We fit CNC lathes with BMT65 turrets and need an axial live tool holder. It bolts to one turret station and spins a drill, tap or end mill in line with the turret's drive.

1. Volume 1,000 a year. Factory cost aim: 350 euros each.
2. Drive 1:1, up to 4,000 rpm and 60 Nm. The drive shaft has a 10 mm slot that slides over the holder's end as the turret indexes. It takes a flat 14 mm long on an 18 mm shaft, ending 112 mm behind the mounting face.
3. Turret bore 65 mm, 34 mm deep, then 50 mm to 90 mm deep. Four M12 bolts at 70 x 73 mm, tightened to 110 Nm.
4. Most turrets have cross slots 18 mm wide and 6 mm deep. Some carry fixed keys instead, 18 mm wide and 5 mm proud, from 38 to 46 mm off the axis. Serve both.
5. Everything within a 100 mm square about the axis; spindle nose at most 70 mm from the face; mass at most 4 kg.
6. ER32 collets (ISO 15488) for shanks of 2 to 20 mm. Our clamping nuts have an outside M40 x 1.5 thread and are tightened to 80 Nm. Our adapters centre in the collet seat, are held by four M4 screws on a 49 mm circle, and must pass the full torque.
7. Thrust 3.5 kN together with 2 kN side force at the nose. Bearing life 2,000 hours at 60% of these and top speed.
8. Collet seat runout at most 0.015 mm.
9. Coolant at 15 bar leaves the turret face 38.0 mm above and 15.4 mm left of the axis, seen from the tool with the 73 mm bolt spacing upright. Nozzles have M8 x 1 threads. The holder must also work turned by half.
10. No coolant in the bearings or the turret.
11. Our own workshop changes bearings and seals, using catalogue parts.
12. Permanent marking.

## Design

The turret fixes both ends of this holder: a 10 mm drive slot 112 mm behind the face, and a nose at most 70 mm in front of it. Between them I have to carry 3.5 kN of thrust and 2 kN of side force at 4,000 rpm, and fit an ER32 collet. I set the model's loads a little above the brief, at 70 Nm, 4 kN of thrust, 2.5 kN of side force and 20 bar. They are no rating: the nameplate allows 60 Nm and 15 bar.

**Where the collet and the front bearing go**

The simple layout puts the collet seat wholly ahead of the front bearing. The seat and its nut thread take 43 mm. With the bearing's front face at 29 mm, the nose would then stand at about 72 mm, over the limit. So I sink the seat into the bearing: the taper ends 16 mm above the mounting face and the nose comes out at 59.3 mm. The taper is about 27 mm across where it passes the bearing shoulder, so a 40 mm journal leaves about 6 mm of wall. The price is that a clamped collet swells the inner ring slightly, which the bearing setting must allow for.

A 40 mm bearing is 68 mm outside, wider than the 65 mm pilot, so it has to sit in the flange. Its shoulder is 10 mm above the mounting face, which leaves 4.5 mm of steel over the key seats. The rear bearing goes far back in the shank, 20 x 37 x 12 mm, with 4 mm of wall round it in a 45 mm shank. The load centres are 86 mm apart and the nose is 34 mm ahead of the front one. The front bearing therefore carries 2 x 120/86 = 2.8 kN and the rear 0.8 kN.

For bearing type I compare angular contact ball bearings with tapered rollers. A 40 mm ball bearing rated about 17 kN sees an equivalent load of 0.41 x 2.8 + 0.87 x 3.5 = 4.2 kN. It lasts (17/4.2)³ = 66 million turns, under 300 hours at peak load and about 1,300 at 60%, short of the 2,000 asked. Matched sets would add life, but three or four precision bearings don't suit a 350 euro holder. A 32008 X tapered bearing is rated 52.8 kN and sees 0.4 x 2.8 + 1.6 x 3.7 = 7.0 kN, with 0.2 kN of thrust added by the rear bearing, which gives about 3,400 hours before preload. I take one tapered bearing at each end, back to back. The front cup takes thrust on a housing shoulder and the rear cup takes pull on another, so the cover carries no bearing load.

**Setting the bearings**

Setting the play with the nut alone is cheap, but the M20 x 1 nut moves 0.008 mm in 3 degrees, less than it may shift as it is locked. I clamp a spacer between the inner rings instead. It is left long, the play is measured with the rings pressed on and the nut at 25 Nm, and it is then ground to leave 0.014 to 0.022 mm. The fits and the nut's squeeze are already in that measurement. I estimate that a clamped collet takes up 0.006 mm and a spindle 10 degrees warmer than the housing 0.014 mm, so the pair then runs near zero play. A long dry run can warm the spindle by 20 degrees. With the collet's share that takes up 0.034 mm and leaves 0.012 to 0.020 mm of preload. Ground to 0 to 0.008 mm, the pair would last only about 550 hours in such runs.

**Spindle**

One piece runs from tang to nose, with no coupling or gear. The tang is 9.95 mm thick and at least 15 mm wide, so 60 Nm gives 60,000/(0.23 x 15 x 9.95²) = 176 MPa of shear, under my limit of 250 before the notch at its root is counted. It bears on the slot near its edges, and both seal lips run on the spindle too, so I want a hard skin over a tough core: 16MnCr5, turned from bar, case-hardened and ground. The threads are masked to stay soft. The ground shoulder gets a relief groove, and a run-out lies behind the taper.

Four slots in the nose rim, 7 mm wide and 3 mm deep, hold the spindle while the collet nut is tightened. The 80 Nm then stays out of the tang. Between the slots are four M4 threads for the adapters.

**Body, joint and coolant**

Aluminium would save mass, but an M12 bolt at 110 Nm pulls about 46 kN. Its head bears on 122 mm², or 375 MPa, above the yield of common aluminium plate. Housing and cover are 42CrMo4. Every 10 mm of solid flange weighs 0.7 kg, so the body stops at 41.5 mm, just past the front seal.

A one-piece body would save a joint and four screws. But the front cup's seat would then lie at the bottom of a 31.5 mm bore, behind the seal's. Split at 21.5 mm, the housing shows that seat to the grinding wheel only 11.5 mm deep. The cup stands 3 mm proud and centres the cover.

The housing is forged. From square bar it would need over 7 kg of steel, while its outside shape fills only 377 cm³, or 3 kg. That saving recurs 1,000 times a year. Forging asks for draft and machining stock. The cover is flat, so it is milled from plate.

Closed bolt pockets would leave only 1 mm of wall at the cover's edge, and the edge chamfer would thin that to nothing at the front face. Such an edge can cut a hand, so the pockets are milled open across the whole corner and their edges are broken.

The turret has one coolant outlet and the holder may be turned by half, so two 4 mm ducts lie exactly opposite. Each ends in a well under a tapped port, inside an O-ring. One port takes the nozzle and the other a plug that seals on its stem.

The four locating keys are separate and screwed into seats 5.5 mm deep. They stand 5 mm proud for slotted turrets. Taken off, they leave seats that accept a turret's own keys.

At 4,000 rpm the front lip runs at 12.6 m/s on its 60 mm track, so the seals are FKM. Bearings, seals, O-rings, screws and rivets are catalogue parts. An aluminium plate is riveted on for the marking.

**Assembly**

Both cups are pressed into the housing. The front ring and spacer go on the spindle, which enters from the front; the rear ring and nut follow from behind. After the play is set, two brass-tipped screws lock the nut through a hole in the shank, which is then plugged. Next come the joint O-rings, the cover over the nose, its screws and both lip seals. Keys, outer O-rings, coolant plug and the engraved nameplate finish it.

**Check against the brief**

- Cost: not costed; it has to be worked out against the 350 euros.
- Drive: 1:1 and the tang sizes are met; 60 Nm isn't shown yet, as the 176 MPa leaves out fatigue and the notch at the tang's 1 mm root radius. Both must be calculated before release. Running at 4,000 rpm is to be tested for heat.
- Turret fit: met, with a 65 h6 pilot, a 45 mm shank ending at 83 mm, and the 70 x 73 bolt pattern.
- Keys: met for both kinds of turret. Ours reach 5 mm into the 6 mm slots; the emptied seats, 5.5 mm deep and open from 33 mm off the axis outward, clear keys 5 mm proud at 38 to 46 mm.
- Room: met. The rivet heads reach 49 mm from the axis against 50, and the nose is at 59.3 mm.
- Mass: met, 3.6 kg.
- Collets and nuts: met, with a 23 mm cavity behind the seat for 20 mm shanks.
- Adapters: met on a clean, dry face, missed on an oily one. Four screws at about 5.5 kN pass 4 x 5.5 x 24.5 x 0.15 = 81 Nm dry, but 54 Nm oily, which misses 60. The face must be degreased. Since that can be forgotten, the adapters need dogs in the nose slots, which I must ask the buyer for.
- Bearing life: to be tested. With the spindle 20 degrees warmer, and so under preload, I estimate 2,800 hours with 1.5 kN at the nose, above the 1.2 kN asked. A force 40 mm further out halves that figure, so long tools may miss 2,000 hours and need a lower limit on side force, still to be set. The runout that the play costs on a cold spindle has to be tested.
- Runout: to be tested. The seat is ground within 0.005 mm of the journals and the bearings add theirs.
- Coolant: the inlet position, thread and half turn are met, the last once nozzle and plug have changed places; tightness at 15 bar is to be tested.
- Sealing of bearings and turret: to be tested. The pilot and joint O-rings are squeezed 20%.
- Service: met for the seals, missed for the bearings. The cover passes over the nose and each cup shows a rim for a puller, but a new bearing pair needs its spacer ground again, or a new overlong one, which isn't a catalogue part. I must ask the buyer whether the workshop can grind a spacer that we supply overlong.
- Marking: met. The plate is laser-engraved before it is riveted on, in four lines: "BMT65 ER32 1:1", "max 4000 rpm 60 Nm", "coolant max 15 bar" and the serial number. Letters 2 mm high with 1 mm between lines take 11 of the plate's 16 mm, and 18 letters at 1.5 mm take 27 of the 31 mm between the rivet heads. The model shows the plate blank.

One more trade-off remains. With the nut thread inside the nose, common ER32 nuts, which have an inside thread, don't fit.

Open points, none of them in the model that follows yet:

- Release waits for the buyer's answers on dogs and spacers.
- It also waits for the costing, the sums, the side force limit for long tools and the tests named above.

design.py (build123d, millimetres) builds the pieces and their assembly, and ends with product, the parts list, where each made piece names the folder of its shop programs. Its other words: bodies: what moves as one, the first standing still; joins: how the copies of a body hold; joints: a tree, each at 0 in the pose drawn; order: each copy with the way it comes from, and how far; show: about six seconds of the product at work; stands: false if it is held, hung or bolted down; mounted: what a wall, door or bench holds; part_of: the larger machine; yearly: how many are made in a year; spec: the ratings, loads, sizes and flows of such a product; tolerances: datums, sizes and fits that matter, by piece.

FILE: design.py
"""Straight driven tool holder for a BMT65 lathe turret, with an ER32 seat, 1:1."""
from math import cos, radians, sin, tan

from build123d import *

# Heights (_Z) run along the spindle from the mounting face toward the nose.

# Turret side, BMT65
FLANGE, CORNER, BODY_Z, SEAM_Z, EDGE, BREAK = 94, 4, 41.5, 21.5, 1, 0.3
BOLT_X, BOLT_Y, BOLT_HOLE, BOLT_POCKET, BOLT_POCKET_DEPTH = 70, 73, 13, 19, 13  # for ISO 4762 M12
OPEN_CORNER, OPEN_W = 19, 11  # the bolt pockets are open across the cover's corners
PILOT_D, PILOT_Z, SHANK_D, SHANK_Z = 65, -32, 45, -83
PILOT_GROOVE_D, PILOT_GROOVE_Z, PILOT_GROOVE_W, PILOT_CORD = 61, -26.5, 3.3, 2.5
KEY_W, KEY_L, KEY_H, KEY_R, KEY_CORNER = 18, 13, 10.5, 40, 4.5
KEY_SEAT, KEY_SEAT_R, KEY_SEAT_CORNER = 5.5, 33.2, 4.5  # emptied, the seats take a turret's own keys
KEY_HOLE, KEY_POCKET, KEY_POCKET_DEPTH = 5.5, 9.5, 5.3
TANG_Z, TANG_T, TANG_L, TANG_EDGE = -112, 9.95, 14, 0.5  # tang for a 10 mm drive slot

# Tapered roller bearings, back to back: bore, outside, width, cup width, cone rib, small end of the raceway, its angle
FRONT_BORE, FRONT_OD, FRONT_W, FRONT_CUP, *_ = FRONT = 40, 68, 19, 14.5, 54.5, 57, 14  # ISO 355 32008 X
REAR_BORE, REAR_OD, REAR_W, REAR_CUP, *_ = REAR = 20, 37, 12, 9, 28.5, 29.5, 12  # ISO 355 32904
FRONT_JOURNAL, REAR_JOURNAL = FRONT_BORE + 0.007, REAR_BORE + 0.007  # middle of k5
FRONT_SEAT, REAR_SEAT = FRONT_OD - 0.023, REAR_OD - 0.02  # middle of N6
FRONT_IN, FRONT_OUT, REAR_IN, REAR_OUT = 47, 60, 24, 33  # shoulders; each leaves a rim of its ring for a puller
FRONT_Z, REAR_Z = 10, -65  # rear faces of the two bearings
SHOULDER_Z, SPACER_Z = FRONT_Z + FRONT_W, REAR_Z + REAR_W
END_PLAY = 0.018  # cold and empty; a clamped collet and a spindle 10 degrees warmer take it up
RELIEF, RELIEF_W, PILOT_RELIEF_W, CUP_RELIEF_W = 0.6, 2.5, 3.5, 1.5  # grinding reliefs: on the diameter, and wide

# Lip seals, DIN 3760: shaft, bore, width; both run on the spindle itself
TRACK_D, SEAL_OD, SEAL_W = FRONT_SEAL = 60, 72, 8
TAIL_D, REAR_SEAL_OD, REAR_SEAL_W = REAR_SEAL = 18, 40, 7
SEAL_Z, REAR_SEAL_Z = BODY_Z - EDGE - SEAL_W, SHANK_Z + 0.5 + REAR_SEAL_W

# Cover, centred on the front cup, and its joint
COVER_T, SEAL_DEPTH, FIT = BODY_Z - SEAM_Z, BODY_Z - SEAL_Z, 0.03
JOINT_RING_D, CORD = 72, 1.5
SCREW_CIRCLE, SCREW_ANGLE, SCREW_HOLE, SCREW_POCKET, SCREW_POCKET_DEPTH = 86, 63.5, 6.6, 11, 6.4
OUTLET_ANGLE, PLUG_ANGLE, PORT_THREAD, PORT_MOUTH = 114, -70, 8, 10  # two coolant ports M8x1
PORT_TAP, PORT_DRILL, PORT_BORE = 12.5, 14, 6
DUCT_CIRCLE, DUCT_ANGLE, DUCT_D = 82, 112, 4  # two ducts, exactly opposite: the holder mounts either way round
WELL_D, WELL_DEPTH, RECESS_D, RECESS_DEPTH = 8.5, 4.5, 12.5, 1.2  # each ends in a well that feeds either port
INLET_D, LEAD_IN_D = 7.8, 6.9  # seat of an inlet O-ring; lead-in for the plug's
COLLAR_D, COLLAR_H, PIN_D, PLUG_H = 13, 9, 8.5, 15.5
PLUG_THREAD_L, PLUG_L, PLUG_GROOVE_D, PLUG_GROOVE_Z, PLUG_GROOVE_W = 11, 19.5, 4.5, -18, 1.5
STEM_D, PLUG_NECK_D = PORT_BORE - 0.1, 6.5
PLATE_L, PLATE_W, PLATE_T, PLATE_CORNER, PLATE_HOLE, PLATE_Z = 41, 16, 0.8, 0.5, 2.5, 11.5
RIVET_SPAN, RIVET_D, RIVET_HOLE_DEPTH = 35, 2, 3.7  # shank and hole

# Spindle nose: ER32 seat (ISO 15488) behind an M40x1.5 thread for a clamping nut with an outside thread
NOSE_D, NOSE_Z, TRACK_Z, SPINDLE_ANGLE = 58, 59.3, 42, 11.5
NOSE_THREAD, NOSE_PITCH, NOSE_THREAD_L, NOSE_RELIEF_D, MOUTH_Z = 40, 1.5, 11, 40.5, NOSE_Z - 15
ER_D, ER_ANGLE, TAPER_END_D, RUN_OUT_D, RUN_OUT_W = 32, 8, 23.5, 25, 3  # run-out behind the taper
GAUGE_Z = MOUTH_Z + 2  # where the cone is 32 across: the nut clears the floor with the collet closed by 1 mm
ER_SLOPE = 2 * tan(radians(ER_ANGLE))
TAPER_Z = GAUGE_Z - (ER_D - TAPER_END_D) / ER_SLOPE
CAVITY_D, CAVITY_Z, WAIST_D, CONE_Z, CONE_L = 23, 3, 21, 1, 16
SPACER_L, BELL_Z = FRONT_Z - SPACER_Z + END_PLAY, CONE_Z - 1 - SPACER_Z
SLOT_W, SLOT_L, SLOT_FLOOR, ROOT, FILLET = 7, 10.5, 26, 0.5, 0.8
ADAPTER_CIRCLE, ADAPTER_MOUTH, ADAPTER_MOUTH_DEPTH = 49, 5.5, 1
NUT_D, NUT_L, NUT_LAND, NUT_SCREW_Z = 34, 9.5, 26, -5.2  # M20x1
NUT_PIN_CIRCLE, NUT_PIN_D, NUT_PIN_DEPTH = 27, 4, 5  # for a tubular pin wrench
THREAD_Z, NECK_D, NECK_Z, NECK_W = REAR_Z - NUT_L, 18.6, REAR_Z - 2, 2.5  # end and relief of the nut's thread
ACCESS_D, ACCESS_Z = 5, REAR_Z + NUT_SCREW_Z  # plugged M5 hole for the key of the nut's set screws

# Blind threads: size, tap drill, thread depth, drill depth
COVER_TAP = 6, 5, 13, 15.5
KEY_TAP = 5, 4.2, 9, 11
ADAPTER_TAP = 4, 3.3, 7.5, 9.5  # under a counterbore


def polar(d, angle):
    return d / 2 * cos(radians(angle)), d / 2 * sin(radians(angle))


def drill_point(d):
    """Height of a 140 degree drill point."""
    return d / 2 * tan(radians(20))


QUARTERS = (0, 90, 180, 270)
BOLTS = [(x * BOLT_X / 2, y * BOLT_Y / 2) for x, y in ((1, 1), (-1, 1), (-1, -1), (1, -1))]
SCREWS = [polar(SCREW_CIRCLE, SCREW_ANGLE + a) for a in QUARTERS]
OUTLET, SPARE = PORTS = [polar(SCREW_CIRCLE, a) for a in (OUTLET_ANGLE, PLUG_ANGLE)]
DUCTS, WELLS = [[polar(d, DUCT_ANGLE + a) for a in (0, 180)] for d in (DUCT_CIRCLE, SCREW_CIRCLE)]
KEYS = [polar(2 * KEY_R, a) for a in QUARTERS]
ADAPTER_HOLES = [polar(ADAPTER_CIRCLE, 45 + a) for a in QUARTERS]
NUT_PINS = [(0, y * NUT_PIN_CIRCLE / 2) for y in (-1, 1)]
RIVETS = [(x * RIVET_SPAN / 2, 0) for x in (-1, 1)]
PLATE_SEAT = Location((0, FLANGE / 2, PLATE_Z), (-90, 0, 0))

# Turned contours as (diameter, z), each from its free end inward
SHANK = [(SHANK_D - 1, SHANK_Z), (SHANK_D, SHANK_Z + 0.5), (SHANK_D, PILOT_Z - 1), (SHANK_D + 2, PILOT_Z),
         (PILOT_D - 2, PILOT_Z), (PILOT_D, PILOT_Z + 2), (PILOT_D, 0)]
FRONT_BORES = [(FRONT_OD + 2 * BREAK, SEAM_Z), (FRONT_SEAT, SEAM_Z - 0.8), (FRONT_SEAT, FRONT_Z), (FRONT_OUT, FRONT_Z),
               (FRONT_OUT, FRONT_Z - 5), (FRONT_IN + 5, -5), (REAR_OUT, -23), (REAR_OUT, SPACER_Z)]
REAR_BORES = [(REAR_SEAL_OD + 0.8, SHANK_Z), (REAR_SEAL_OD, SHANK_Z + 1), (REAR_SEAL_OD, REAR_SEAL_Z),
              (REAR_OD + 1, REAR_SEAL_Z), (REAR_OD + 1, REAR_Z + 1), (REAR_SEAT, REAR_Z + 2), (REAR_SEAT, SPACER_Z)]
NOSE = [(NOSE_D - 2 * BREAK, NOSE_Z), (NOSE_D, NOSE_Z - BREAK), (NOSE_D, TRACK_Z + 2), (TRACK_D, TRACK_Z),
        (TRACK_D, SEAL_Z + 0.5)]
JOURNALS = [(TAIL_D - 2, TANG_Z), (TAIL_D, TANG_Z + 2), (TAIL_D, THREAD_Z - 1), (REAR_BORE, THREAD_Z),
            (REAR_BORE, NECK_Z), (REAR_JOURNAL, NECK_Z), (REAR_JOURNAL, SPACER_Z + 2), (WAIST_D - FIT, SPACER_Z + 3),
            (WAIST_D - FIT, CONE_Z - CONE_L), (FRONT_JOURNAL, CONE_Z), (FRONT_JOURNAL, SHOULDER_Z),
            (FRONT_IN, SHOULDER_Z), (FRONT_IN, SEAL_Z + 0.5)]
LEAD_IN = [(REAR_JOURNAL - 0.4, NECK_Z + NECK_W), (REAR_JOURNAL, NECK_Z + NECK_W + 0.8)]  # for the rear cone
TAPER = [(ER_D + 1, MOUTH_Z), (ER_D - (GAUGE_Z - MOUTH_Z + EDGE) * ER_SLOPE, MOUTH_Z - EDGE), (TAPER_END_D, TAPER_Z)]
SPACER_OUTSIDE = [(REAR_IN, 0), (REAR_IN, 3), (REAR_IN + 4, 6), (REAR_IN + 4, BELL_Z - CONE_L - 2),
                  (FRONT_IN, BELL_Z - 2), (FRONT_IN, SPACER_L)]
SPACER_INSIDE = [(FRONT_BORE + 1, SPACER_L), (FRONT_BORE + 1, BELL_Z), (WAIST_D, BELL_Z - CONE_L), (WAIST_D, 0)]
NUT_OUTSIDE = [(NUT_LAND, 0), (NUT_LAND + 2, -1), (NUT_D - 1, -1), (NUT_D, -1.5), (NUT_D, -NUT_L)]
PLUG_STEM = [(STEM_D - 2 * BREAK, -PLUG_L), (STEM_D, 0.5 - PLUG_L), (STEM_D, -PLUG_THREAD_L),
             (PORT_THREAD, 1 - PLUG_THREAD_L), (PORT_THREAD, 0), (COLLAR_D, 0)]
PLUG_HEAD = [(PIN_D - 1, PLUG_H), (PIN_D, PLUG_H - 0.5), (PIN_D, COLLAR_H), (COLLAR_D - 2 * BREAK, COLLAR_H),
             (COLLAR_D, COLLAR_H - BREAK)]


def turned(section, mode=Mode.ADD):
    """Revolves a section of (diameter, z) corners."""
    with BuildSketch(Plane.XZ) as sketch:
        Polygon(*[(d / 2, z) for d, z in section], align=None)
    revolve(sketch.sketch, Axis.Z, mode=mode)


def groove(root, rim, z, width):
    turned([(root, z), (rim, z), (rim, z + width), (root, z + width)], Mode.SUBTRACT)


def relief(root, z, width, side=Align.MIN):
    """A groove with round corners, for a piece that is quenched; Align.MAX puts it in a bore."""
    with BuildSketch(Plane.XZ) as sketch, Locations((root / 2, z)):
        RectangleRounded(4 * ROOT, width, ROOT, align=(side, Align.MIN))
    revolve(sketch.sketch, Axis.Z, mode=Mode.SUBTRACT)


def ring_edge(part, d, z):
    return [e for e in part.edges().filter_by(GeomType.CIRCLE) if abs(2 * e.radius - d) + abs(e.arc_center.Z - z) < 0.01]


def tapped(size, drill, thread_depth, drill_depth, mouth=None):
    """The room of a countersunk blind thread, from z = 0 down."""
    mouth = mouth or size + 2 * BREAK
    with BuildPart(mode=Mode.PRIVATE) as hole:
        turned([(0, 0), (mouth, 0), (size, (size - mouth) / 2), (size, -thread_depth), (drill, -thread_depth),
                (drill, -drill_depth), (0, -drill_depth - drill_point(drill))])
    return hole.part


def flange_outline(corner=CORNER):
    with BuildSketch(mode=Mode.PRIVATE) as outline:
        Rectangle(FLANGE, FLANGE)
        chamfer(outline.vertices(), corner)
    return outline.sketch


def make_housing():
    with BuildPart() as housing:
        extrude(flange_outline(), SEAM_Z)
        chamfer(housing.edges().filter_by(Plane.XY), BREAK)
        turned([(0, SHANK_Z), *SHANK, (0, 0)])
        turned([(0, SEAM_Z), *FRONT_BORES, *REAR_BORES[::-1], (0, SHANK_Z)], Mode.SUBTRACT)
        groove(PILOT_GROOVE_D, PILOT_D, PILOT_GROOVE_Z, PILOT_GROOVE_W)
        groove(PILOT_D - RELIEF, PILOT_D, -PILOT_RELIEF_W, PILOT_RELIEF_W)
        groove(FRONT_OD + RELIEF, FRONT_SEAT, FRONT_Z, CUP_RELIEF_W)
        groove(REAR_OD + RELIEF, REAR_SEAT, SPACER_Z - CUP_RELIEF_W, CUP_RELIEF_W)
        with Locations(*BOLTS):
            Hole(BOLT_HOLE / 2)
        with Locations(*DUCTS), Locations(Rot(180, 0, 0)):
            CounterBoreHole(DUCT_D / 2, INLET_D / 2, RECESS_DEPTH)  # coolant ducts
        with Locations((0, 0, SEAM_Z)):
            with Locations(*WELLS):
                CounterBoreHole(WELL_D / 2, RECESS_D / 2, RECESS_DEPTH, WELL_DEPTH)
            with Locations(*SCREWS):
                add(tapped(*COVER_TAP), mode=Mode.SUBTRACT)
        with BuildSketch():  # key seats
            with PolarLocations(KEY_SEAT_R, 4):
                RectangleRounded(2 * KEY_L, KEY_W, KEY_SEAT_CORNER, align=(Align.MIN, Align.CENTER))
        extrude(amount=KEY_SEAT, mode=Mode.SUBTRACT)
        with Locations(*[(x, y, KEY_SEAT) for x, y in KEYS]):
            add(tapped(*KEY_TAP), rotation=(180, 0, 0), mode=Mode.SUBTRACT)
        with Locations(PLATE_SEAT), Locations(*RIVETS):
            Hole(RIVET_D / 2, RIVET_HOLE_DEPTH)
        with Locations(Location((0, SHANK_D / 2, ACCESS_Z), (-90, 0, 0))):
            Hole(ACCESS_D / 2, SHANK_D / 4)
    return housing.part


def make_cover():
    floor, ledge = COVER_T - SEAL_DEPTH, COVER_T - BOLT_POCKET_DEPTH
    with BuildPart() as cover:
        extrude(flange_outline(), ledge)
        chamfer(cover.edges().filter_by(Plane.XY), BREAK)
        extrude(Pos(0, 0, EDGE) * flange_outline(OPEN_CORNER), COVER_T - EDGE)
        chamfer(cover.edges().group_by(Axis.Z)[-1], EDGE)
        with BuildSketch(Plane.XY.offset(ledge)), GridLocations(FLANGE, FLANGE, 2, 2):  # blunts the open pockets' edges
            Rectangle(FLANGE - BOLT_X + OPEN_W, FLANGE - BOLT_Y + OPEN_W)
        extrude(amount=COVER_T, mode=Mode.SUBTRACT)
        # seal seat; behind it the bore that fits over the cup, and the O-ring's recess
        turned([(0, COVER_T), (SEAL_OD + 2 * EDGE, COVER_T), (SEAL_OD, COVER_T - EDGE), (SEAL_OD, floor), (FRONT_OD, floor),
                (FRONT_OD, RECESS_DEPTH), (JOINT_RING_D, RECESS_DEPTH), (JOINT_RING_D, 0), (0, 0)], Mode.SUBTRACT)
        with Locations((0, 0, COVER_T)):
            with Locations(*BOLTS):
                CounterBoreHole(BOLT_HOLE / 2, BOLT_POCKET / 2, BOLT_POCKET_DEPTH)
                CounterSinkHole(BOLT_POCKET / 2, BOLT_POCKET / 2 + BREAK, EDGE, 90)
            with Locations(*SCREWS):
                CounterBoreHole(SCREW_HOLE / 2, SCREW_POCKET / 2, SCREW_POCKET_DEPTH)
                CounterSinkHole(SCREW_POCKET / 2, SCREW_POCKET / 2 + BREAK, EDGE, 90)
            with Locations(*PORTS):
                add(tapped(PORT_THREAD, PORT_THREAD - 1, PORT_TAP, PORT_DRILL, PORT_MOUTH), mode=Mode.SUBTRACT)
                with Locations((0, 0, -PORT_DRILL)):
                    CounterSinkHole(PORT_BORE / 2, LEAD_IN_D / 2, counter_sink_angle=60)
    return cover.part


def make_spindle():
    with BuildPart() as wrench_slot:
        with BuildSketch(Plane.YZ.offset(SLOT_FLOOR)), Locations((0, NOSE_Z)):
            SlotOverall(2 * SLOT_L, SLOT_W, rotation=90)
        extrude(amount=SLOT_W)
        fillet(wrench_slot.edges().group_by(Axis.X)[0], ROOT)
    with BuildPart() as spindle:
        turned([(0, NOSE_Z), *NOSE, *JOURNALS[::-1], (0, TANG_Z)])
        fillet(ring_edge(spindle, *JOURNALS[-1]), FILLET)
        relief(FRONT_BORE - 2 * ROOT, SHOULDER_Z - RELIEF_W, RELIEF_W)
        relief(NECK_D, NECK_Z, NECK_W)
        turned([*LEAD_IN, (WAIST_D, NECK_Z + NECK_W)], Mode.SUBTRACT)
        # nut thread, collet taper and room for the tool's shank
        turned([(0, NOSE_Z), (NOSE_THREAD + 1, NOSE_Z), (NOSE_THREAD, NOSE_Z - 0.5), (NOSE_THREAD, MOUTH_Z), *TAPER,
                (CAVITY_D, TAPER_Z), (CAVITY_D, CAVITY_Z), (0, CAVITY_Z - drill_point(CAVITY_D))], Mode.SUBTRACT)
        relief(RUN_OUT_D, TAPER_Z - RUN_OUT_W, RUN_OUT_W, Align.MAX)
        relief(NOSE_RELIEF_D, MOUTH_Z, NOSE_Z - NOSE_THREAD_L - MOUTH_Z, Align.MAX)
        with PolarLocations(0, 4):
            add(wrench_slot.part, mode=Mode.SUBTRACT)
        with Locations((0, 0, NOSE_Z)), Locations(*ADAPTER_HOLES):
            Hole(ADAPTER_MOUTH / 2, ADAPTER_MOUTH_DEPTH)
            with Locations((0, 0, -ADAPTER_MOUTH_DEPTH)):
                add(tapped(*ADAPTER_TAP, ADAPTER_MOUTH), mode=Mode.SUBTRACT)
        with BuildSketch(Plane.YZ):  # drive tang
            with Locations(*[(side * (TANG_T + TAIL_D) / 2, TANG_Z) for side in (-1, 1)]):
                RectangleRounded(TAIL_D, 2 * TANG_L, 1)
        extrude(amount=TAIL_D, both=True, mode=Mode.SUBTRACT)
        chamfer(spindle.edges().group_by(Axis.Z)[0].filter_by(Axis.X), TANG_EDGE)
    return spindle.part


def make_spacer():  # ground to suit the pressed-on bearings: 0.014 to 0.022 of end play with the nut at 25 Nm
    with BuildPart() as spacer:
        turned(SPACER_OUTSIDE + SPACER_INSIDE)
    return spacer.part


def make_bearing_nut():
    with BuildPart() as nut:
        turned([(REAR_BORE, 0), *NUT_OUTSIDE, (REAR_BORE, -NUT_L)])
        with Locations(*[(x, y, -NUT_L) for x, y in NUT_PINS]), Locations(Rot(180, 0, 0)):
            Hole(NUT_PIN_D / 2, NUT_PIN_DEPTH)
        with Locations(Location((0, 0, NUT_SCREW_Z), (0, 90, 0))):
            Hole(4 / 2)
    return nut.part


def make_key():
    with BuildPart() as key:
        with BuildSketch() as outline:
            Rectangle(KEY_L, KEY_W - FIT)
            chamfer(outline.vertices().group_by(Axis.X)[0], KEY_CORNER)
        extrude(amount=KEY_H)
        with Locations((0, 0, KEY_H)):
            CounterBoreHole(KEY_HOLE / 2, KEY_POCKET / 2, KEY_POCKET_DEPTH)
        fillet(ring_edge(key, KEY_POCKET, KEY_H - KEY_POCKET_DEPTH), ROOT)
    return key.part


def make_coolant_plug():
    with BuildPart() as plug:
        turned([(0, PLUG_H), *PLUG_HEAD, *PLUG_STEM[::-1], (0, -PLUG_L)])
        groove(PLUG_NECK_D, PORT_THREAD, -PLUG_GROOVE_W, PLUG_GROOVE_W)
        groove(PLUG_GROOVE_D, STEM_D, PLUG_GROOVE_Z, PLUG_GROOVE_W)
    return plug.part


def make_nameplate():  # engraved: BMT65 ER32 1:1 / max 4000 rpm 60 Nm / coolant max 15 bar / serial number
    with BuildPart() as plate:
        with BuildSketch():
            RectangleRounded(PLATE_L, PLATE_W, PLATE_CORNER)
            with Locations(*RIVETS):
                Circle(PLATE_HOLE / 2, mode=Mode.SUBTRACT)
        extrude(amount=PLATE_T)
    return plate.part


# Bought parts; cap screws are ISO 4762
def make_bearing(bore, outside, width, cup_width, rib, race, angle):
    """The cone with its rollers, and the cup; the rollers' small ends lie at z = 0."""
    def raceway(z):
        return race + 2 * z * tan(radians(angle)), z

    small_rib = (bore + race) / 2
    with BuildPart() as cone:  # rollers and cage as one ring
        turned([(bore, 0), (small_rib, 0), (small_rib, 2), raceway(1), raceway(cup_width - 0.5), (rib, cup_width + 0.5),
                (rib, width), (bore, width)])
        chamfer(ring_edge(cone, bore, 0) + ring_edge(cone, bore, width), BREAK)
    with BuildPart() as cup:
        turned([raceway(0), (outside, 0), (outside, cup_width), raceway(cup_width)])
        chamfer(ring_edge(cup, outside, 0) + ring_edge(cup, outside, cup_width), BREAK)
    return cone.part, cup.part


def make_seal(shaft, bore, width):  # rubber, steel case and garter spring as one body
    """Lip seal with a dust lip; its open side is at z = 0."""
    with BuildPart() as seal:
        turned([(bore + 0.2, 0), (bore + 0.2, width - 0.5), (bore - 1, width), (shaft + 3, width), (shaft, width - 1),
                (shaft, width - 1.5), (shaft + 1.5, width - 2.5), (shaft - 0.4, 2.5), (shaft + 2, 1),
                (shaft + 4.5, 1), (shaft + 4.5, width - 2), (bore - 3, width - 2), (bore - 3, 0)])
        with BuildSketch(Plane.XY.offset(width)), PolarLocations(bore / 2 - 2.4, bore // 4, 6):  # moulded pockets in its back
            Rectangle(1.8, 2)
        extrude(amount=-BREAK, mode=Mode.SUBTRACT)
    return seal.part


def make_o_ring(bore, cord):  # stretched to its groove but not squeezed
    with BuildPart() as ring:
        Torus((bore + cord) / 2, cord / 2)
    return ring.part


def make_cap_screw(size, length, head, socket):
    with BuildPart() as screw:
        turned([(0, size), (head - 1, size), (head, size - 0.5), (head, 0), (size, 0), (size, 0.6 - length),
                (size - 1.2, -length), (0, -length)])
        with BuildSketch(Plane.XY.offset(size)):
            RegularPolygon(socket / 2, 6, major_radius=False)
        extrude(amount=-0.55 * size, mode=Mode.SUBTRACT)
    return screw.part


def make_set_screw(size, length):  # a brass tip is one body with its screw
    with BuildPart() as screw:
        turned([(0, 0), (size, 0), (size, 0.5 - length), (size - 1, -length), (0, -length)])
        with BuildSketch():
            RegularPolygon(size / 4, 6, major_radius=False)
        extrude(amount=-0.6 * size, mode=Mode.SUBTRACT)
    return screw.part


def make_rivet():
    with BuildPart() as rivet:
        with Locations((0, 0, -0.7)):
            Sphere(1.9)
        split(bisect_by=Plane.XY)
        turned([(0, 0), (RIVET_D + 0.15, 0), (RIVET_D, -3.5), (RIVET_D - 0.4, -4), (0, -4)])
    return rivet.part


HOLDER = Location((0, 0, FLANGE / 2), (90, 0, 0))


def at(x, y, z):
    return list((HOLDER * Pos(x, y, z)).position)


if __name__ == "__main__":
    rotor, flip = HOLDER * Rot(0, 0, SPINDLE_ANGLE), Rot(180, 0, 0)
    front, rear = HOLDER * Pos(0, 0, FRONT_Z), HOLDER * Pos(0, 0, SPACER_Z) * flip
    key_seats = [HOLDER * Rot(0, 0, a) * Pos(KEY_R, 0, KEY_SEAT) * flip for a in QUARTERS]
    nut_screws = [rotor * Rot(0, 0, a) * Pos(REAR_BORE / 2 + 6, 0, ACCESS_Z - END_PLAY) * Rot(0, 90, 0) for a in (0, 180)]
    front_inner, front_outer = make_bearing(*FRONT)
    rear_inner, rear_outer = make_bearing(*REAR)
    cover_screw, key_screw, set_screw = make_cap_screw(6, 25, 10, 5), make_cap_screw(5, 12, 8.5, 4), make_set_screw(4, 6)
    key, rivet, duct_ring = make_key(), make_rivet(), make_o_ring(RECESS_D - 2 * CORD, CORD)
    inlet_ring = make_o_ring(5, CORD)
    assembly = Compound(children=[
        HOLDER * make_housing(),  # Housing-1
        HOLDER * Pos(0, 0, SEAM_Z) * make_cover(),  # Cover-1
        rotor * make_spindle(),  # Spindle-1
        rotor * Pos(0, 0, SPACER_Z - END_PLAY) * make_spacer(),  # Spacer-1
        rotor * Pos(0, 0, REAR_Z - END_PLAY) * make_bearing_nut(),  # Bearing nut-1
        *[place * set_screw for place in nut_screws],  # Set screw
        HOLDER * Pos(0, SHANK_D / 2 - 0.2, ACCESS_Z) * Rot(-90, 0, 0) * make_set_screw(ACCESS_D, 4),  # Access plug-1
        front * front_inner,  # Front bearing inner ring-1
        front * front_outer,  # Front bearing outer ring-1
        rear * Pos(0, 0, END_PLAY) * rear_inner,  # Rear bearing inner ring-1
        rear * rear_outer,  # Rear bearing outer ring-1
        HOLDER * Pos(0, 0, SEAL_Z) * make_seal(*FRONT_SEAL),  # Front seal-1
        HOLDER * Pos(0, 0, REAR_SEAL_Z) * flip * make_seal(*REAR_SEAL),  # Rear seal-1
        *[HOLDER * Pos(x, y, BODY_Z - SCREW_POCKET_DEPTH) * cover_screw for x, y in SCREWS],  # Cover screw
        *[place * key for place in key_seats],  # Locating key
        *[place * Pos(0, 0, KEY_H - KEY_POCKET_DEPTH) * key_screw for place in key_seats],  # Key screw
        HOLDER * Pos(0, 0, PILOT_GROOVE_Z + PILOT_GROOVE_W / 2) * make_o_ring(PILOT_GROOVE_D, PILOT_CORD),  # Pilot O-ring-1
        HOLDER * Pos(0, 0, SEAM_Z + RECESS_DEPTH / 2) * make_o_ring(JOINT_RING_D - 2 * CORD, CORD),  # Cover O-ring-1
        *[HOLDER * Pos(x, y, SEAM_Z - RECESS_DEPTH / 2) * duct_ring for x, y in WELLS],  # Coolant O-ring
        *[HOLDER * Pos(x, y, RECESS_DEPTH - CORD / 2) * inlet_ring for x, y in DUCTS],  # Inlet O-ring
        HOLDER * Pos(*SPARE, BODY_Z) * make_coolant_plug(),  # Coolant plug-1
        HOLDER * Pos(*SPARE, BODY_Z + PLUG_GROOVE_Z + PLUG_GROOVE_W / 2) * make_o_ring(PLUG_GROOVE_D, 1),  # Plug O-ring-1
        HOLDER * PLATE_SEAT * make_nameplate(),  # Nameplate-1
        *[HOLDER * PLATE_SEAT * Pos(x, y, PLATE_T) * rivet for x, y in RIVETS],  # Drive rivet
    ])


def copies(name, count):
    return [f"{name}-{i + 1}" for i in range(count)]


def thread(male, d, pitch, z0, z1, place=(0, 0)):
    return {"male": male, "d": d, "pitch": pitch, "from": [*place, z0], "to": [*place, z1]}


def seat(d, z, size, position=0.01, ra=0.4):
    return {"at": [d / 2, 0, z], "size": size, "position": position, "ra": ra}


def flat(x, y, z, place):
    return {"at": [x, y, z], "place": place}


def rubber(name):
    return {"bought": name, "material": "rubber FKM", "finish": "black rubber"}


def bearing(name):
    return {"bought": f"tapered roller bearing {name}, class P5, greased",
            "material": "bearing steel 100Cr6", "finish": "steel"}


AHEAD, BEHIND, ABOVE = [0, -1, 0], [0, 1, 0], [0, 0, 1]
BLACK = "blackened steel"
product = {
    "name": "BMT65 axial live tool holder, ER32",
    "yearly": 1000,
    "part_of": "CNC lathe turret",
    "stands": False,
    "mounted": ["Housing-1"],
    "pieces": {
        "Housing": {"folder": "housing", "material": "alloy steel 42CrMo4", "finish": BLACK},
        "Cover": {"folder": "cover", "material": "alloy steel 42CrMo4", "finish": BLACK,
                  "threads": [thread(False, PORT_THREAD, 1, COVER_T, COVER_T - PORT_TAP, port) for port in PORTS]},
        # blackened all over but for its ground faces
        "Spindle": {"folder": "spindle", "material": "case-hardening steel 16MnCr5", "finish": "steel", "inside": BLACK,
                    "threads": [thread(True, REAR_BORE, 1, NECK_Z, THREAD_Z),
                                thread(False, NOSE_THREAD, NOSE_PITCH, NOSE_Z, NOSE_Z - NOSE_THREAD_L)]},
        "Spacer": {"folder": "spacer", "material": "alloy steel 42CrMo4", "finish": "steel"},
        "Bearing nut": {"folder": "bearing_nut", "material": "alloy steel 42CrMo4", "finish": "steel",
                        "threads": [thread(False, REAR_BORE, 1, 0, -NUT_L)]},
        "Locating key": {"folder": "key", "material": "case-hardening steel 16MnCr5", "finish": "steel"},
        "Coolant plug": {"folder": "coolant_plug", "material": "free-cutting steel 11SMnPb30", "finish": BLACK,
                         "threads": [thread(True, PORT_THREAD, 1, -PLUG_GROOVE_W, 1 - PLUG_THREAD_L)]},
        "Nameplate": {"folder": "nameplate", "material": "aluminium 5052-H32", "finish": "aluminium"},
        "Front bearing inner ring": bearing("32008X 40x68x19"),
        "Front bearing outer ring": bearing("32008X 40x68x19"),
        "Rear bearing inner ring": bearing("32904 20x37x12"),
        "Rear bearing outer ring": bearing("32904 20x37x12"),
        "Front seal": rubber("radial shaft seal 60x72x8 with dust lip"),
        "Rear seal": rubber("radial shaft seal 18x40x7 with dust lip"),
        "Pilot O-ring": rubber("ORING 60x2.5"),
        "Cover O-ring": rubber("ORING 69x1.5"),
        "Coolant O-ring": rubber("ORING 9.5x1.5"),
        "Inlet O-ring": rubber("ORING 5x1.5"),  # the turret face squeezes it
        "Plug O-ring": rubber("ORING 4.5x1"),
        "Cover screw": {"bought": "ISO4762 M6x25 class 12.9, thread lock", "finish": BLACK},
        "Key screw": {"bought": "ISO4762 M5x12 class 12.9, thread lock", "finish": BLACK},
        "Set screw": {"bought": "brass-tipped set screw M4x6, thread lock", "material": "steel", "finish": BLACK,
                      "threads": [thread(True, 4, 0.7, 0, -6)]},
        "Access plug": {"bought": "ISO4026 M5x4, sealed with thread lock", "finish": BLACK},
        "Drive rivet": {"bought": "round head grooved pin ISO 8746 2x4", "material": "steel", "finish": "zinc steel"},
    },
    "bodies": {
        "housing": ["Housing-1"],
        "spindle": ["Spindle-1", "Spacer-1", "Bearing nut-1", *copies("Set screw", 2),
                    "Front bearing inner ring-1", "Rear bearing inner ring-1"],
    },
    "joins": [
        *[[f"{end} bearing inner ring-1", "Spindle-1", "press"] for end in ("Front", "Rear")],
        *[[f"{end} bearing outer ring-1", "Housing-1", "press"] for end in ("Front", "Rear")],
        ["Front seal-1", "Cover-1", "press"],
        ["Rear seal-1", "Housing-1", "press"],
        *[[ring, "Housing-1", "press"] for ring in copies("Inlet O-ring", 2)],  # 0.2 larger than their seats
        *[[rivet, "Housing-1", "press"] for rivet in copies("Drive rivet", 2)],
    ],
    "joints": [{"name": "spindle", "type": "hinge", "on": "housing", "moves": "spindle", "at": at(0, 0, 0), "axis": AHEAD}],
    "order": [  # threaded pieces are turned in, and O-rings are stretched over their shoulders
        {"put": ["Housing-1"]},
        {"put": ["Front bearing outer ring-1"], "from": AHEAD, "travel": 25},
        {"put": ["Rear bearing outer ring-1"], "from": BEHIND, "travel": 40},
        {"group": "shaft", "steps": [
            {"put": ["Spindle-1"]},
            {"put": ["Front bearing inner ring-1"], "from": BEHIND, "travel": 150},
            {"put": ["Spacer-1"], "from": BEHIND, "travel": 130},
        ]},
        {"put": ["@shaft"], "from": AHEAD, "travel": 150},
        {"put": ["Rear bearing inner ring-1"], "from": BEHIND, "travel": 70},
        {"group": "nut", "steps": [
            {"put": ["Bearing nut-1"]},
            *[{"put": [f"Set screw-{i}"], "from": [side * cos(radians(SPINDLE_ANGLE)), 0, side * sin(radians(SPINDLE_ANGLE))], "travel": 15}
              for i, side in ((1, 1), (2, -1))],
        ]},
        {"put": ["@nut"], "from": BEHIND, "travel": 55},  # then each set screw is turned under the access hole and locked
        {"put": ["Access plug-1"], "from": ABOVE, "travel": 35},
        {"put": ["Cover O-ring-1", *copies("Coolant O-ring", 2)], "from": AHEAD, "travel": 45},
        {"put": ["Cover-1"], "from": AHEAD, "travel": 45},
        {"put": copies("Cover screw", 4), "from": AHEAD, "travel": 55},
        {"put": ["Front seal-1"], "from": AHEAD, "travel": 35},
        {"put": ["Rear seal-1"], "from": BEHIND, "travel": 45},  # over a fitting sleeve on the tang
        {"put": copies("Locating key", 4), "from": BEHIND, "travel": 120},
        {"put": copies("Key screw", 4), "from": BEHIND, "travel": 125},
        {"put": ["Pilot O-ring-1"], "from": BEHIND, "travel": 95},
        {"put": copies("Inlet O-ring", 2), "from": BEHIND, "travel": 120},
        {"group": "plug", "steps": [{"put": ["Coolant plug-1"]}, {"put": ["Plug O-ring-1"], "from": BEHIND, "travel": 10}]},
        {"put": ["@plug"], "from": AHEAD, "travel": 40},
        {"put": ["Nameplate-1"], "from": ABOVE, "travel": 10},
        {"put": copies("Drive rivet", 2), "from": ABOVE, "travel": 10},
    ],
    "show": [{"move": {"spindle": 90}, "seconds": 1.5}, {"move": {"spindle": 1440}, "seconds": 4.5, "steady": True}],
    "tolerances": {
        "Housing": {"general": "ISO 2768-mK", "datums": [[*SCREWS[0], 0], [PILOT_D / 2, 0, PILOT_Z / 2]], "features": [
            seat(PILOT_D, PILOT_Z / 2, "h6"), seat(PILOT_GROOVE_D, PILOT_GROOVE_Z + PILOT_GROOVE_W / 2, "h9", 0.1, 1.6),
            seat(FRONT_SEAT, FRONT_Z + FRONT_CUP / 2, "JS6"), seat(REAR_SEAT, SPACER_Z - REAR_CUP / 2, "JS6"),
            seat(REAR_SEAL_OD, REAR_SEAL_Z - REAR_SEAL_W / 2, "H8", 0.05, 1.6),
            flat(FRONT_OUT / 2 + 1, 0, FRONT_Z, 0.01), flat(REAR_OUT / 2 + 1, 0, SPACER_Z, 0.01),
            *[flat(x + RECESS_D / 2 - 1, y, SEAM_Z - RECESS_DEPTH, 0.05) for x, y in WELLS],
            *[flat(x + INLET_D / 2 - 1, y, RECESS_DEPTH, 0.05) for x, y in DUCTS],
            *[flat(*Vector(KEY_R, side * KEY_W / 2, KEY_SEAT / 2).rotate(Axis.Z, a), 0.01) for a in QUARTERS for side in (-1, 1)]]},
        "Cover": {"general": "ISO 2768-mK", "datums": [[SCREW_CIRCLE / 2, 0, 0], [FRONT_OD / 2, 0, COVER_T / 4]], "features": [
            seat(FRONT_OD, COVER_T / 4, "H7", 0.03, 1.6), seat(SEAL_OD, COVER_T - SEAL_DEPTH / 2, "H8", 0.03, 1.6),
            flat(JOINT_RING_D / 2 - 1, 0, RECESS_DEPTH, 0.05), *[{"at": [x + PORT_BORE / 2, y, 2], "size": "H8"} for x, y in PORTS]]},
        "Spindle": {"general": "ISO 2768-mK", "datums": [[FRONT_JOURNAL / 2, 0, FRONT_Z], [REAR_JOURNAL / 2, 0, SPACER_Z]], "features": [
            seat(FRONT_JOURNAL, FRONT_Z, "js5"), seat(REAR_JOURNAL, SPACER_Z, "js5"),
            seat(TRACK_D, SEAL_Z + SEAL_W / 2, "h8"), seat(TAIL_D, SHANK_Z, "h8"), seat(WAIST_D - FIT, PILOT_Z, "h7", ra=0.8),
            flat(*polar(ADAPTER_CIRCLE, 25), NOSE_Z, 0.008),
            *[flat(0, side * TANG_T / 2, TANG_Z + TANG_L / 2, 0.015) for side in (-1, 1)]],
            "taper": {"at": [ER_D / 2, 0, GAUGE_Z], "size": "JS7", "degrees": [ER_ANGLE - 0.01, ER_ANGLE + 0.01], "run_out": 0.005, "ra": 0.2}},
        "Spacer": {"general": "ISO 2768-mK", "datums": [[FRONT_IN / 2 - 1, 0, SPACER_L], [WAIST_D / 2, 0, REAR_W]], "features": [
            seat(WAIST_D, REAR_W, "H7", ra=0.8), flat((WAIST_D + REAR_IN) / 4, 0, 0, 0.004)]},
        "Bearing nut": {"general": "ISO 2768-mK", "datums": [[REAR_BORE / 2, 0, -NUT_L / 4]], "features": [flat(NUT_LAND / 2 - 1, 0, 0, 0.005)]},
        "Locating key": {"general": "ISO 2768-mK", "datums": [[0, KEY_W / 3, 0]], "features": [
            flat(0, side * (KEY_W - FIT) / 2, KEY_H / 2, 0.005) for side in (-1, 1)]},
        "Coolant plug": {"general": "ISO 2768-fH", "datums": [[COLLAR_D / 2 - 1, 0, 0]], "features": [
            seat(PLUG_GROOVE_D, PLUG_GROOVE_Z + PLUG_GROOVE_W / 2, "h9", 0.05, 1.6)]},
    },
    "spec": {
        "size": [FLANGE, NOSE_Z - TANG_Z, FLANGE + 2],
        "grams": 3600,
        "rpm": 4000,
        "celsius": [5, 80],
        "mates": [["Spindle-1", "ER32 chuck", at(0, 0, GAUGE_Z), AHEAD], ["Spindle-1", "M40x1.5"], ["Spindle-1", "PCD 49"],
                  ["Housing-1", "BMT65 holder"], ["Cover-1", "M8x1"]],
        "loads": [{"joint": "spindle", "newton_metres": 70},
                  {"on": "Spindle-1", "newtons": 4000, "way": BEHIND, "at": at(0, 0, MOUTH_Z)},
                  {"on": "Spindle-1", "newtons": 2500, "way": [1, 0, 0], "at": at(0, 0, NOSE_Z)}],
        "flows": [{"of": "coolant", "bar": 20, "in": at(*DUCTS[0], 1), "out": at(*OUTLET, BODY_Z - 2), "bore": DUCT_D}],
    },
}
